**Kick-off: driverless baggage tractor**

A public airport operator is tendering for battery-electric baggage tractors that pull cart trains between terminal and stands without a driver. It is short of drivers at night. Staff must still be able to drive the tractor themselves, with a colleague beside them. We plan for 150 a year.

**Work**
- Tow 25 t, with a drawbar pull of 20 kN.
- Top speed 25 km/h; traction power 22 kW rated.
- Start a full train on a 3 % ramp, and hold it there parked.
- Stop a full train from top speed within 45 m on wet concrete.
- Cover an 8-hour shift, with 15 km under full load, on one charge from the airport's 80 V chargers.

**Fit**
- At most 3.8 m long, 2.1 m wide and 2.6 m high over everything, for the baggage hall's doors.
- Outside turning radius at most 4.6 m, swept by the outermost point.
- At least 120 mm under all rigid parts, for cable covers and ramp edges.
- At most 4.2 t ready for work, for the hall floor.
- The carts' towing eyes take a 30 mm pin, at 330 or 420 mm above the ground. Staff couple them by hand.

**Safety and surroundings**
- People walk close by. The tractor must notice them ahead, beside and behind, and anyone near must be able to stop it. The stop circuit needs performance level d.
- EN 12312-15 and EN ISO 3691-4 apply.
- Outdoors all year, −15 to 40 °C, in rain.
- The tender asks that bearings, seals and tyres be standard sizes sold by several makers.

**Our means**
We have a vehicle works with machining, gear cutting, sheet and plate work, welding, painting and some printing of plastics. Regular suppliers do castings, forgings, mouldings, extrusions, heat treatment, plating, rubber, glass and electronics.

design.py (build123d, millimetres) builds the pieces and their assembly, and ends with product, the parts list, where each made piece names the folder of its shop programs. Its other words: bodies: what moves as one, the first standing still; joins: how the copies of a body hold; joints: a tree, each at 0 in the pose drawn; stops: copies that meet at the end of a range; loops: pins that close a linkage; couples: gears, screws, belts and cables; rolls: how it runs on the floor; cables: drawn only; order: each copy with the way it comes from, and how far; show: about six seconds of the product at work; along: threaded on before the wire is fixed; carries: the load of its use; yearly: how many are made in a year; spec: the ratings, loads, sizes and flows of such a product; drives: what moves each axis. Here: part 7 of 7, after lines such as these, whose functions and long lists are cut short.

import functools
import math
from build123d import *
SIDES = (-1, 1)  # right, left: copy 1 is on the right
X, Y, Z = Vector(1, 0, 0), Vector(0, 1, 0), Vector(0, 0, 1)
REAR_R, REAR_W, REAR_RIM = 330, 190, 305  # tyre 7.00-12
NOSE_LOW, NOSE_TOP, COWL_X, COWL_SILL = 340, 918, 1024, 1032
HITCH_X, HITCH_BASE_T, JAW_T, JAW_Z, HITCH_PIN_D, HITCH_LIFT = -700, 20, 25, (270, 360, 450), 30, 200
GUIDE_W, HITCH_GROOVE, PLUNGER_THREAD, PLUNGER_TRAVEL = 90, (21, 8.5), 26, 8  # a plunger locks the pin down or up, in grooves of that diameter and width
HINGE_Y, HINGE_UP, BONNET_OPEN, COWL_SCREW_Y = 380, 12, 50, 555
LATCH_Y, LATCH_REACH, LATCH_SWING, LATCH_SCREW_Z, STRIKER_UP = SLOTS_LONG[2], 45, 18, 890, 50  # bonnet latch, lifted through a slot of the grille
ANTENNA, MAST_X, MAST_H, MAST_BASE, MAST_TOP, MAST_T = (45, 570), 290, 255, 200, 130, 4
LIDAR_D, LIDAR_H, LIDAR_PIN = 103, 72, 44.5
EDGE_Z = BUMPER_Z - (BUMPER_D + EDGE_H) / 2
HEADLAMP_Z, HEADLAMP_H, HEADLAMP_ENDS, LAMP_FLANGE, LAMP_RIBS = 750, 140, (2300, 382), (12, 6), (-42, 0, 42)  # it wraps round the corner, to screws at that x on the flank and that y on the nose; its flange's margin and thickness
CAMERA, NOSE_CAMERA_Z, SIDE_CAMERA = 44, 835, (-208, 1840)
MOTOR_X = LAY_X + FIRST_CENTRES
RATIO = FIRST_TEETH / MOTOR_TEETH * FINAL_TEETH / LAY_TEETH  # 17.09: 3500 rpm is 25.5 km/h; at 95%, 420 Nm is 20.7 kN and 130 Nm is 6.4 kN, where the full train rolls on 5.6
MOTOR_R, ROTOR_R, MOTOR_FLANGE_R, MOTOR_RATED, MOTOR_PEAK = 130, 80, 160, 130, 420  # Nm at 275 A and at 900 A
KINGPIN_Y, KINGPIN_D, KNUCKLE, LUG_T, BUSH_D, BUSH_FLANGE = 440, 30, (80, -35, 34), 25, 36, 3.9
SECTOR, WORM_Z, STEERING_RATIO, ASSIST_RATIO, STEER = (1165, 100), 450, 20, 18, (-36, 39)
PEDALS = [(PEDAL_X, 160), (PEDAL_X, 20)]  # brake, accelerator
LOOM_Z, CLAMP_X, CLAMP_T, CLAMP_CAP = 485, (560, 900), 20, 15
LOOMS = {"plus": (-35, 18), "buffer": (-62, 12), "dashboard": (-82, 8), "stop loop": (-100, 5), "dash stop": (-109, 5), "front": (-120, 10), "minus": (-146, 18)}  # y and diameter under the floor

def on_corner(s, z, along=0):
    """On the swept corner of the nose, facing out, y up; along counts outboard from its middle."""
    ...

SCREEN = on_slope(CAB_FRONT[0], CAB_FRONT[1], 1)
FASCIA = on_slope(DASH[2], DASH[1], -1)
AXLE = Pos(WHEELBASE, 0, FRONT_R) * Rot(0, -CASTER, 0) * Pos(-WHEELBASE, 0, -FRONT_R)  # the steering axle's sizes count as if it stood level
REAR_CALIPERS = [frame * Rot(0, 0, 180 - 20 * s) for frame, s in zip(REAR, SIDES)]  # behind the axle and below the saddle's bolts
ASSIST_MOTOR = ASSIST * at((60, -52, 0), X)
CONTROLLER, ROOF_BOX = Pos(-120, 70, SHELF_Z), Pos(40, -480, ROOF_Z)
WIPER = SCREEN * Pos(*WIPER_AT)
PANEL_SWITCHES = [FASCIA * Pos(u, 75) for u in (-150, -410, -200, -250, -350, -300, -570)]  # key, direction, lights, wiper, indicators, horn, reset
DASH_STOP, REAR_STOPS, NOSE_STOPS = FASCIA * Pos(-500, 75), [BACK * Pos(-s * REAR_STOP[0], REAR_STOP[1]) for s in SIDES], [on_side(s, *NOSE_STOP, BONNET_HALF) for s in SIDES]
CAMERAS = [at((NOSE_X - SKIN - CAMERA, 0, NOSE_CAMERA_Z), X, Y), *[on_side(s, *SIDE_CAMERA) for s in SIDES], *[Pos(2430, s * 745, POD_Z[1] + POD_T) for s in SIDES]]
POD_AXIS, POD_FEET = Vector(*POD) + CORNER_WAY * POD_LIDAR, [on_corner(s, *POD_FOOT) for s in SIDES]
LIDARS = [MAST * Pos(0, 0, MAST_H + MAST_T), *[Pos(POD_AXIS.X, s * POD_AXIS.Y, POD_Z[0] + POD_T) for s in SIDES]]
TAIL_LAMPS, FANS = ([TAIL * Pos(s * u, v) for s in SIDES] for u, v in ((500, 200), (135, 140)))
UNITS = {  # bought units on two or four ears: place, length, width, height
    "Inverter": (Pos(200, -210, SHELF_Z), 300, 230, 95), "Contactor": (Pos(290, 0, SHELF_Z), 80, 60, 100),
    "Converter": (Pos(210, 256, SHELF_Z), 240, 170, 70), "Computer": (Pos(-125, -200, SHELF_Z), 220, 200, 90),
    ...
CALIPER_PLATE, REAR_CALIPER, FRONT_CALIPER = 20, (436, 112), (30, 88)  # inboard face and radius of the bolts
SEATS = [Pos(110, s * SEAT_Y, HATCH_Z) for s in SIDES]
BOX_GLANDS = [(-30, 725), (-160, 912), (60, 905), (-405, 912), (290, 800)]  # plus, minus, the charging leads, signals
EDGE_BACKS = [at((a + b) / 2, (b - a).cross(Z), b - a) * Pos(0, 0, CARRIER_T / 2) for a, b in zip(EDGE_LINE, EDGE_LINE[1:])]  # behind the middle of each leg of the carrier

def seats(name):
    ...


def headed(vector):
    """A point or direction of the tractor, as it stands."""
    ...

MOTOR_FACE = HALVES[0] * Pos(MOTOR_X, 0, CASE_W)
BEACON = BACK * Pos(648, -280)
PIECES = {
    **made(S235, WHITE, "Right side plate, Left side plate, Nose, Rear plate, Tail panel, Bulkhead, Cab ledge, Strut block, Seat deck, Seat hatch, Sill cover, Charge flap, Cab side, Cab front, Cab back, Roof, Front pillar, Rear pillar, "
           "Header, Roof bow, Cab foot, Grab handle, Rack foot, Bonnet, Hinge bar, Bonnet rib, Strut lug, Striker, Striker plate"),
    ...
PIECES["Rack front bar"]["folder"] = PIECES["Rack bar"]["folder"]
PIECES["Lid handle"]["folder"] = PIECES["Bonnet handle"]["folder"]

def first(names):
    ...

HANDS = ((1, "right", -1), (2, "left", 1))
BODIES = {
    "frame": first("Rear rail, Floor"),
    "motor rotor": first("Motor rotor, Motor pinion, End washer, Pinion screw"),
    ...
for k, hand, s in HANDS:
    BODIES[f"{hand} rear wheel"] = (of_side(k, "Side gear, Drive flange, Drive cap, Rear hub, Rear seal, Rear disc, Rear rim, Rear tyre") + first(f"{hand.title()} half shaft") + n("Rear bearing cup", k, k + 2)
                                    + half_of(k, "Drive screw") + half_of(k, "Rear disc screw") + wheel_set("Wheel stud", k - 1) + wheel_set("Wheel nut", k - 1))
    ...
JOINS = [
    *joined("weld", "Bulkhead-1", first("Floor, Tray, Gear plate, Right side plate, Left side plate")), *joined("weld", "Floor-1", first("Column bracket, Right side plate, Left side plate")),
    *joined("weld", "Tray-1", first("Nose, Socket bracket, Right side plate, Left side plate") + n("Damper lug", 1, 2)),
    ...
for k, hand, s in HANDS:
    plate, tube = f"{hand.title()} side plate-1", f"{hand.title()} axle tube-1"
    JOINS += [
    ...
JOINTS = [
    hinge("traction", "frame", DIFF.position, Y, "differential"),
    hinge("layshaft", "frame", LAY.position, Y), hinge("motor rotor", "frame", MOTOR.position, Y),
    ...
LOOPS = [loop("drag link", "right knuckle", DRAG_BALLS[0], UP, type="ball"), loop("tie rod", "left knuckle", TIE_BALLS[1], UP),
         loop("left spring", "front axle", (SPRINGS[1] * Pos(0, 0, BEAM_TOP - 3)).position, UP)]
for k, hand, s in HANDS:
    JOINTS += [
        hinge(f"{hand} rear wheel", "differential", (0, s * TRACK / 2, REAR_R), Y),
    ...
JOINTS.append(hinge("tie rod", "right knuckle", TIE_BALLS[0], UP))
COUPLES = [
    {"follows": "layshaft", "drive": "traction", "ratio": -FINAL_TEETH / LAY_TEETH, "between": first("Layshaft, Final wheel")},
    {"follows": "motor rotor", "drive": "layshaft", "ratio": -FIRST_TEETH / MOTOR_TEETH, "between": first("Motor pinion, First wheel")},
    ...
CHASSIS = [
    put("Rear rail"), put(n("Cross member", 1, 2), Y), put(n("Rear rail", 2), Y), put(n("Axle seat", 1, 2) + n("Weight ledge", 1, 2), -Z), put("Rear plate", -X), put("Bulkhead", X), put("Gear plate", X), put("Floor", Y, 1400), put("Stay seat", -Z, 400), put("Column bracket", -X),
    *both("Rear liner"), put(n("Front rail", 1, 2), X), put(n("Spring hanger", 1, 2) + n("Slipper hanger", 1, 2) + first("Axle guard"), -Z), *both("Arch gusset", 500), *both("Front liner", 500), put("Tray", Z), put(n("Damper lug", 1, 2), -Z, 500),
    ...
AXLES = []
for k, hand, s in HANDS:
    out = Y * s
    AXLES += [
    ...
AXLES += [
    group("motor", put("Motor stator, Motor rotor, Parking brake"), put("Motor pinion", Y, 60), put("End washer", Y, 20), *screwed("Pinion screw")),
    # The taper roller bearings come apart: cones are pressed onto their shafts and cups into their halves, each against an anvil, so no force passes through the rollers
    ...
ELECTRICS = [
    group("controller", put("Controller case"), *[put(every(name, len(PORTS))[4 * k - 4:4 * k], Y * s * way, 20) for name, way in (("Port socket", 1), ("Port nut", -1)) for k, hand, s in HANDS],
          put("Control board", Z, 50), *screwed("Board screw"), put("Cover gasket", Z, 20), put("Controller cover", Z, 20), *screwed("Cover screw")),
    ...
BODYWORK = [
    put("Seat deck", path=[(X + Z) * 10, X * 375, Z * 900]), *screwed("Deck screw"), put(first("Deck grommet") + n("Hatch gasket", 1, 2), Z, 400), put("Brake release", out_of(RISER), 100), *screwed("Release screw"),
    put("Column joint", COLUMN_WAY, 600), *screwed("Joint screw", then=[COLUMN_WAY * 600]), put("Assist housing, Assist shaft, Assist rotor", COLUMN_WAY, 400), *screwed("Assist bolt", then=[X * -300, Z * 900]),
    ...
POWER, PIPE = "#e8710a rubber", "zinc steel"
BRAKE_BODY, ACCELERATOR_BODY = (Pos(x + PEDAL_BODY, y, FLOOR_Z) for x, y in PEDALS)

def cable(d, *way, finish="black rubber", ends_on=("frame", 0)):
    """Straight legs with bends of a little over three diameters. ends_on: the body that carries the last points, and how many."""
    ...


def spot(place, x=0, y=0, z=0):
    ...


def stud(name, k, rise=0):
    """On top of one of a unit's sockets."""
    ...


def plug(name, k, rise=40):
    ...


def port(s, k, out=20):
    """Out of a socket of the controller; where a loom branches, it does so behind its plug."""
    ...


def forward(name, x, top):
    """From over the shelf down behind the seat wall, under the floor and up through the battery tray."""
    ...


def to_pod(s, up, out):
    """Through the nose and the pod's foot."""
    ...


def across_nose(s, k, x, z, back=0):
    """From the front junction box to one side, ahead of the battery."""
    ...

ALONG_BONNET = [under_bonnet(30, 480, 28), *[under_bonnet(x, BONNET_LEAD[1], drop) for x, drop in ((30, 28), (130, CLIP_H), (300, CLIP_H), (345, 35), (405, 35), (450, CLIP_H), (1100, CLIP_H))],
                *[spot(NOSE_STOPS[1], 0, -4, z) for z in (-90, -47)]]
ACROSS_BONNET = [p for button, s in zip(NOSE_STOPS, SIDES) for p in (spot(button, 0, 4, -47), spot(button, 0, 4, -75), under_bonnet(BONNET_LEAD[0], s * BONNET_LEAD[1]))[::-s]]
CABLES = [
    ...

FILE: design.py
    cable(6, stud("Inverter", 0) + X * 9, (375, -290, 670), (400, -290, 640), (400, -290, 515), (MOTOR_X, -341, 500), (MOTOR_X, -341, REAR_R + 32)),
    cable(8, *port(-1, 3, 80), (60, -85, 640), (60, -85, 745), (345, -130, 745), stud("Inverter", 5) + X * 9),
    cable(5, *port(-1, 3, 25), (20, -20, 596), (240, 40, 600), (240, 40, 640), spot(UNITS["Contactor"][0], -40, 10, 72)),
    cable(6, *port(-1, 2, 57), (-106, -60, 712), *plug("Computer", 4)[::-1]),
    cable(6, *port(-1, 1, 72), (20, -75, 580), (30, -345, 580), (402, -345, 580), (402, -345, 490), (MOTOR_X + 30, -315, 470), spot(MOTOR_FACE, 0, 115, 300)),
    cable(8, *port(1, 3, 35), (-78, 178, 700), (290, 224, 700), stud("Converter", 1)),
    cable(6, *plug("Computer", 3, 70), *plug("Navigation unit", 0, 115)[::-1]),
    cable(12, *plug("Converter", 2, 60), (394, 256, 712), (398, 60, 700), *forward("buffer", 1292, 790), (1292, 460, 790), (1680, 460, 804), *plug("Main relay", 0, 50)[::-1]),
    cable(12, *plug("Buffer battery", 0, 50), (1620, 520, 919), *plug("Main relay", 1, 70)[::-1]),
    cable(10, *plug("Main relay", 2), *plug("Steering relay", 0)[::-1]),
    cable(4, spot(UNITS["Main relay"][0], -50, 30, 45), (1600, 585, 725), (1590, 580, 895), (1247, 579, 895), (1055, 579, 703), (1005, 560, 760), (1005, 150, 1100), spot(PANEL_SWITCHES[0], 0, -6, -110), spot(PANEL_SWITCHES[0], 0, -6, -47)),
    cable(6, stud("Converter", 2) + X * -9, (225, 256, 765), *plug("Computer", 1, 93)[::-1]),
    cable(8, stud("Main relay", 0) + X * 9, (1815, 500, 754), (1860, 500, 690), (2250, 500, 690), (2343, 470, 745), (2343, -520, 745), stud("Front junction box", 1) + X * 9),
    cable(10, *plug("Steering relay", 1, 160), (1265, 570, 914), (1045, 570, 692), spot(ASSIST_MOTOR, 0, 0, 140)),
    cable(10, *plug("Converter", 3, 160), (300, -310, 815), (408, -310, 690), (425, -310, 500), (620, -190, 500), *plug("Brake unit", 0, 45)[::-1]),
    cable(8, *port(1, 2, 35), (-106, 178, 660), (-30, 90, 660), (400, 90, 660), (430, 20, 580), (435, 20, 440), (700, -95, 440), (820, -95, 400), *plug("Brake unit", 1, 60)[::-1]),
    cable(6, *plug("Brake unit", 2, 30), spot(ACCELERATOR_BODY, z=-120), spot(ACCELERATOR_BODY, z=-40)),
    cable(6, spot(ACCELERATOR_BODY, 13, 0, -30), (1060, PEDALS[1][1], 510), (1050, 347, 510), (1050, 347, 580), (1045, 440, 610), (1045, 440, 648)),
    cable(6, *[spot(ACCELERATOR_BODY, x, -9, -30) for x in (9, 140)], (990, -92, 510), (1200, -92, 495), (1262, -92, 495), (1262, -92, 710), (1262, *BOX_GLANDS[4]), (1345, *BOX_GLANDS[4]), *plug("Battery manager", 0, 42)[::-1]),
    cable(6, *plug("Battery manager", 1, 45), (1410, 410, 803), (1410, 410, 922), (2290, 410, 922), (2290, 360, 922), (2290, 360, 897)),
    cable(10, *plug("Computer", 2, 120), (378, -110, 792), *forward("front", 1298, 715), (1298, -500, 715), (2020, -500, 715), (2100, -523, 800), *plug("Front junction box", 2, 46)[::-1]),
    cable(5, *plug("Safety relay", 0, 111), (376, -100, 753), *forward("stop loop", 1280, 698), (1280, -484, 698), (2030, -484, 698), (2170, -500, 790), stud("Front junction box", 2) + Y * 9),
    cable(5, stud("Safety relay", 0) + X * -6, (157, 73, 765), (374, -109, 765), *forward("dash stop", 1130, 0)[:-1], (1180, -91, LOOM_Z + 10), (1180, -91, 610), (1000, -60, 790), (1000, 500, 1100), spot(DASH_STOP, 0, 0, -100), spot(DASH_STOP, 0, 0, -47)),
    cable(4, *[spot(DASH_STOP, -5, 0, z) for z in (-47, -75)], *[spot(PANEL_SWITCHES[-1], -5, 0, z) for z in (-75, -47)]),
    cable(5, *[spot(DASH_STOP, 0, -6, z) for z in (-47, -70)], *[spot(seats("Cowl grommet")[0], z=z) for z in (-70, 26)], (COWL_X + 26, 300, 1185), *ALONG_BONNET, ends_on=("bonnet", len(ALONG_BONNET))),
    cable(5, *ACROSS_BONNET, ends_on=("bonnet", len(ACROSS_BONNET))),
    cable(4, stud("Safety relay", 1) + X * 9, spot(UNITS["Contactor"][0], -20, 70, 72), spot(UNITS["Contactor"][0], -20, 30, 72)),
    cable(6, stud("Safety relay", 2) + X * 9, (215, 130, 620), (378, 70, 610), (378, -270, 610), (400, -270, 585), (400, -270, 505), (MOTOR_X - 12, -341, 485), (MOTOR_X - 12, -341, REAR_R + 30)),
    cable(5, stud("Safety relay", 2) + X * -9, (110, 137, 715), (-300, -150, 755), (-400, -280, 790), spot(UNITS["Radio stop"][0], 0, 0, -45), spot(UNITS["Radio stop"][0])),
    cable(4, (1280, LOOMS["stop loop"][0], 660), (1275, -60, 705), (1275, 470, 705), (1940, 470, 705), spot(UNITS["Steering relay"][0], 0, -35, 25)),
    cable(6, *port(1, 0, 50), (-162, 193, 680), (60, 110, 680), *plug("Safety relay", 1, 38)[::-1]),
    cable(4, stud("Safety relay", 0) + X * 9, (205, 60, 645), (205, -150, 720), *plug("Inverter", 3, 45)[::-1]),
    cable(5, *across_nose(1, 2, 2345, 815, 4)[:3], (2345, 0, 815), (2400, 0, NOSE_CAMERA_Z), CAMERAS[0].position),
    cable(5, *across_nose(1, 2, 2365, 772, -4)[:3], (2365, 184, 772), *plug("Horn", 0, 28)[::-1]),
    cable(5, stud("Front junction box", 2) + X * 9, (2345, -480, 700), (2345, 0, 700), (2440, 0, 700), (2440, 0, EDGE_Z), spot(EDGE_BACKS[2], z=2)),
    *[cable(6, *across_nose(s, 1, 2352, 795), (2352, s * 470, 770), spot(on_corner(s, HEADLAMP_Z, -8), 0, 0, -60)) for s in SIDES],
    *[cable(7, *across_nose(s, 0, 2345, 850, -4), *to_pod(s, -4, 112), spot(lidar * Rot(0, 0, s * 72), -LIDAR_D / 2, 0, 10)) for lidar, s in zip(LIDARS[1:], SIDES)],
    *[cable(5, *across_nose(s, 0, 2338, 885, 4), *to_pod(s, 4, 28), spot(POD_FEET[s > 0], 0, 58, 28), (2396, s * 745, 928), (2396, s * 745, 972), (2408, s * 745, 985)) for s in SIDES],
    cable(10, *plug("Computer", 0, 128), (-330, -264, 800), (-330, -590, 800), (-250, -600, 800), (-250, -600, 950), (-162, -645, 1140), (-162, -645, 1912), (-162, -490, 1912), (-80, -490, 1925), spot(ROOF_BOX, -75, -10, -28)),
    cable(7, stud("Converter", 3) + X * -9, (220, 310, 808), (-314, 310, 808), (-314, -540, 808), (-234, -590, 812), (-234, -590, 950), (-192, -625, 1120), (-192, -625, 1700), (-192, -570, 1760), (-192, -570, 1895), (-192, -475, 1895),
          (-90, -475, 1915), spot(ROOF_BOX, -75, 5, -28)),
    cable(7, *plug("Navigation unit", 1, 188), (-330, 276, 815), (-330, -560, 815), (-262, -580, 825), (-262, -580, 950), (-218, -630, 1100), (-218, -630, 1905), (-218, -460, 1905), (-80, -460, 1905), spot(ROOF_BOX, -75, 20, -28)),
    cable(7, spot(ROOF_BOX, 62, 50, -38), (105, -400, 1945), (108, -398, 2000), (255, -40, 1998), (255, 0, 2060), spot(LIDARS[0], -35)),
    *[cable(5, spot(ROOF_BOX, 50 + 8 * s, 50, -20), (100 + 6 * s, -408, 1967), (100 + 6 * s, -405, 2036), (100 + 6 * s, s * ANTENNA[1], 2036), (ANTENNA[0] + 18, s * ANTENNA[1], 2036)) for s in SIDES],
    *[cable(5, spot(ROOF_BOX, -50, 50 * s, -40), (-10, -480 + 85 * s, 1935), (-175, -480 + 85 * s, 1935), *[(-175, 600, 1935)] * (s > 0), (-185, s * 610, 1802), (SIDE_CAMERA[0], s * 660, 1802),
            (SIDE_CAMERA[0], s * 700, 1802), (SIDE_CAMERA[0], s * 700, SIDE_CAMERA[1] - CAMERA / 2 + 2)) for s in SIDES],
    cable(5, spot(ROOF_BOX, -60, -50, -40), (-20, -560, 1880), (-235, -600, 1880), spot(BEACON, 0, 0, -45), spot(BEACON)),
    cable(6, spot(ROOF_BOX, 75, 20, -35), (200, -460, 1935), (620, 100, 1935), spot(WIPER, -180, -4, -34), spot(WIPER, -138, -4, -34)),
    cable(5, spot(ROOF_BOX, 75, 35, -35), (170, -445, 1925), (640, 125, 1920), spot(SCREEN, 125, -130, -25), spot(SCREEN, 125, -170, -25)),
    cable(8, *port(-1, 0, 47), (-162, -50, 725), (380, -82, 725), *forward("dashboard", 1180, 610), (1012, -75, 790), (1012, -75, 1160), spot(FASCIA, 40, 75, -90), spot(FASCIA, 40, 75, -35)),
    *[cable(4, spot(FASCIA, -45, 75 + 5 * k, -25), spot(FASCIA, -90, 75 + 5 * k, -70 - 5 * k), spot(switch, 0, 0, -70 - 5 * k), spot(switch, 0, 0, -47)) for k, switch in enumerate(PANEL_SWITCHES[:-1])],
    cable(5, *plug("Safety relay", 2, 130), (-290, 200, 785), (-345, 100, 806), (-345, -430, 806), (-345, -510, 832), (-238, -520, 832), (-238, -572, 832), (-238, -572, 1100), *[spot(REAR_STOPS[0], 4, 0, z) for z in (-85, -47)]),
    cable(5, *[spot(button, s * u, 0, z) for button, s in zip(REAR_STOPS, SIDES) for u, z in ((4, -47), (4, -70), (50, -70), (110, -6))[::-s]]),
    cable(4, *[p + Y * -9 for p in plug("Computer", 1, 165)], spot(SEATS[0], z=-30), spot(SEATS[0], z=8)),
    cable(4, *port(1, 0, 28), (-166, 171, 835), spot(SEATS[1], z=-30), spot(SEATS[1], z=8)),
    cable(6, *port(1, 1, 57), (-260, 200, 680), (-400, 250, 790), spot(UNITS["Reversing alarm"][0], 0, 0, -45), spot(UNITS["Reversing alarm"][0])),
    *[cable(5, *port(1, 1, 30 + 3 * s), (-230, 160, 640 + 4 * s), (-315, 140, 790 + 4 * s), (-318, s * 330, 790), (-318, s * 500, 790), spot(lamp, 0, 0, -70), spot(lamp, 0, 0, -30)) for lamp, s in zip(TAIL_LAMPS[::-1], SIDES)],
    cable(5, *port(1, 1, 42), (-240, 180, 630), (-338, 172, 785), (-338, -470, 785), (-338, -590, 830), (-268, -600, 835), (-268, -600, 885), (-380, -520, 925), (-370, 0, 970), spot(UNITS["Work lamp"][0])),
    cable(6, stud("Computer", 4) + Y * 9, (-37, -105, 700), (-200, -20, 825), (-335, -20, 838), (-320, -330, 818), (-320, -500, 818), (-322, -606, 825), (-250, -612, 830), (-250, -612, 900), (-360, -540, 900), (-375, -20, 874),
          spot(UNITS["Rear lidar"][0], 0, 0, -45), spot(UNITS["Rear lidar"][0])),
    *[cable(4, stud("Converter", 1) + X * -9, (240, 215 + 3 * s, 730), (-380, 130 + 3 * s, 730), spot(fan, 0, 0, -80), spot(fan, 0, 0, -50)) for fan, s in zip(FANS, SIDES)],
    cable(6, spot(UNITS["Brake release"][0]), spot(UNITS["Brake release"][0], 0, 0, -45), (360, -332, 765), (420, -332, 590), (435, -320, 470), spot(MOTOR_FACE, 81, 81, 300)),
    cable(10, *[spot(UNITS["Brake reservoir"][0], 0, y, 35) for y in (-62, -100)], *[spot(seats("Plate grommet")[3], z=z) for z in (55, -50)], *[spot(BRAKE_BODY, x, y, 35) for x, y in ((140, 54), (0, 60), (0, 22))]),
    cable(5, spot(BRAKE_BODY, z=-40), spot(BRAKE_BODY, z=-180), (990, -150, 360), (990, -300, 360), spot(UNITS["Brake unit"][0], 120, 20, 60), finish=PIPE),
    cable(5, spot(BRAKE_BODY, 13, 0, -30), (1030, PEDALS[0][1], 510), (1030, PEDALS[0][1], 338), (1030, -300, 338), spot(UNITS["Brake unit"][0], 120, 42, 60), finish=PIPE),
    *[cable(5, spot(UNITS["Brake unit"][0], -120, 20 + 20 * s, 90), (600 + 5 * s, -270, 360 - 20 * s), (600 + 5 * s, -270, 195), (600 + 5 * s, s * 345, 195), (140, s * 320, 195), (-81, s * 320, 195),
            *[spot(frame, 107, -s * 57, z) for z in (370, REAR_CALIPER[0])]) for frame, s in zip(REAR_CALIPERS, SIDES)],
    *[cable(8, spot(UNITS["Brake unit"][0], 120, -20 - 12 * s, 90), (1100, -270, 400 + 12 * s), (1180, -80 + 20 * s, 420), (1340, -80 + 20 * s, 420), (1480, -60 + 20 * s, 560), (1480, s * 270, 560), (1600, s * 330, 520),
            (1650, s * 390, 420), *[spot(AXLE, 1690, s * y, 342) for y in (415, KINGPIN_Y + FRONT_CALIPER[0])], ends_on=(f"{hand} knuckle", 3)) for k, hand, s in HANDS],
]

product = {
    "name": "Driverless airport baggage tractor",
    "yearly": 150,
    "pieces": PIECES, "bodies": BODIES, "joins": JOINS, "joints": JOINTS, "loops": LOOPS, "couples": COUPLES,
    "stops": [{"joint": "bonnet", "at": 0, "between": first("Bonnet, Bonnet seal")}, {"joint": "bonnet", "at": BONNET_OPEN, "between": first("Strut tube, Strut rod")},
              {"joint": "hitch pin", "at": 0, "between": ["Hitch collar-1", "Hitch jaw-3"]},
              {"joint": "hitch pin", "at": HITCH_LIFT, "between": first("Hitch collar, Hitch guide")}],
    "drives": [
        {"joint": "traction", "by": first("Motor stator, Motor rotor"), "rated": round(MOTOR_RATED * RATIO * 0.95), "peak": round(MOTOR_PEAK * RATIO * 0.95), "speed": round(3500 * 6 / RATIO), "brake": True},
        {"joint": "steering", "by": first("Assist housing, Assist rotor"), "rated": round(2.8 * ASSIST_RATIO * STEERING_RATIO * 0.7), "peak": round(4.5 * ASSIST_RATIO * STEERING_RATIO * 0.7), "speed": 25},
        {"joint": "wiper", "by": first("Wiper motor, Wiper spindle"), "rated": 3, "peak": 8, "speed": 120}],
    "rolls": {"along": headed(X), "wheels": [["traction", "Rear tyre-1"], ["traction", "Rear tyre-2"], ["right front wheel", "Front tyre-1"], ["left front wheel", "Front tyre-2"]], "driven_by": "traction"},
    "cables": CABLES,
    "order": CHASSIS + AXLES + ELECTRICS + BODYWORK,
    "show": [*[{"move": move, "seconds": seconds} for lift in (HITCH_LIFT, 0) for move, seconds in (({"hitch lock": PLUNGER_TRAVEL}, 0.2), ({"hitch pin": lift}, 0.4), ({"hitch lock": 0}, 0.2))],
             {"light": True, "seconds": 0.3}, {"move": {"traction": 360, "wiper": 80}, "seconds": 2},
             {"move": {"steering": STEER[0], "traction": 420, "wiper": 0}, "seconds": 1}, {"move": {"steering": STEER[1], "traction": 500}, "seconds": 1.2}, {"move": {"steering": 0, "traction": 560}, "seconds": 0.8},
             {"move": {"bonnet latch": LATCH_SWING}, "seconds": 0.2}, {"move": {"bonnet": BONNET_OPEN}, "seconds": 1}],
    "carries": [{"on": ["Seat-2"], "newtons": 1000}],
    "spec": {"grams": 3700000, "volts": 80, "watts": 22000,
             "loads": [{"on": "Hitch pin-1", "newtons": 20000, "way": headed(-X), "at": headed((HITCH_X, 0, (JAW_Z[0] + JAW_T + JAW_Z[1]) / 2))}]},  # drawbar pull
}
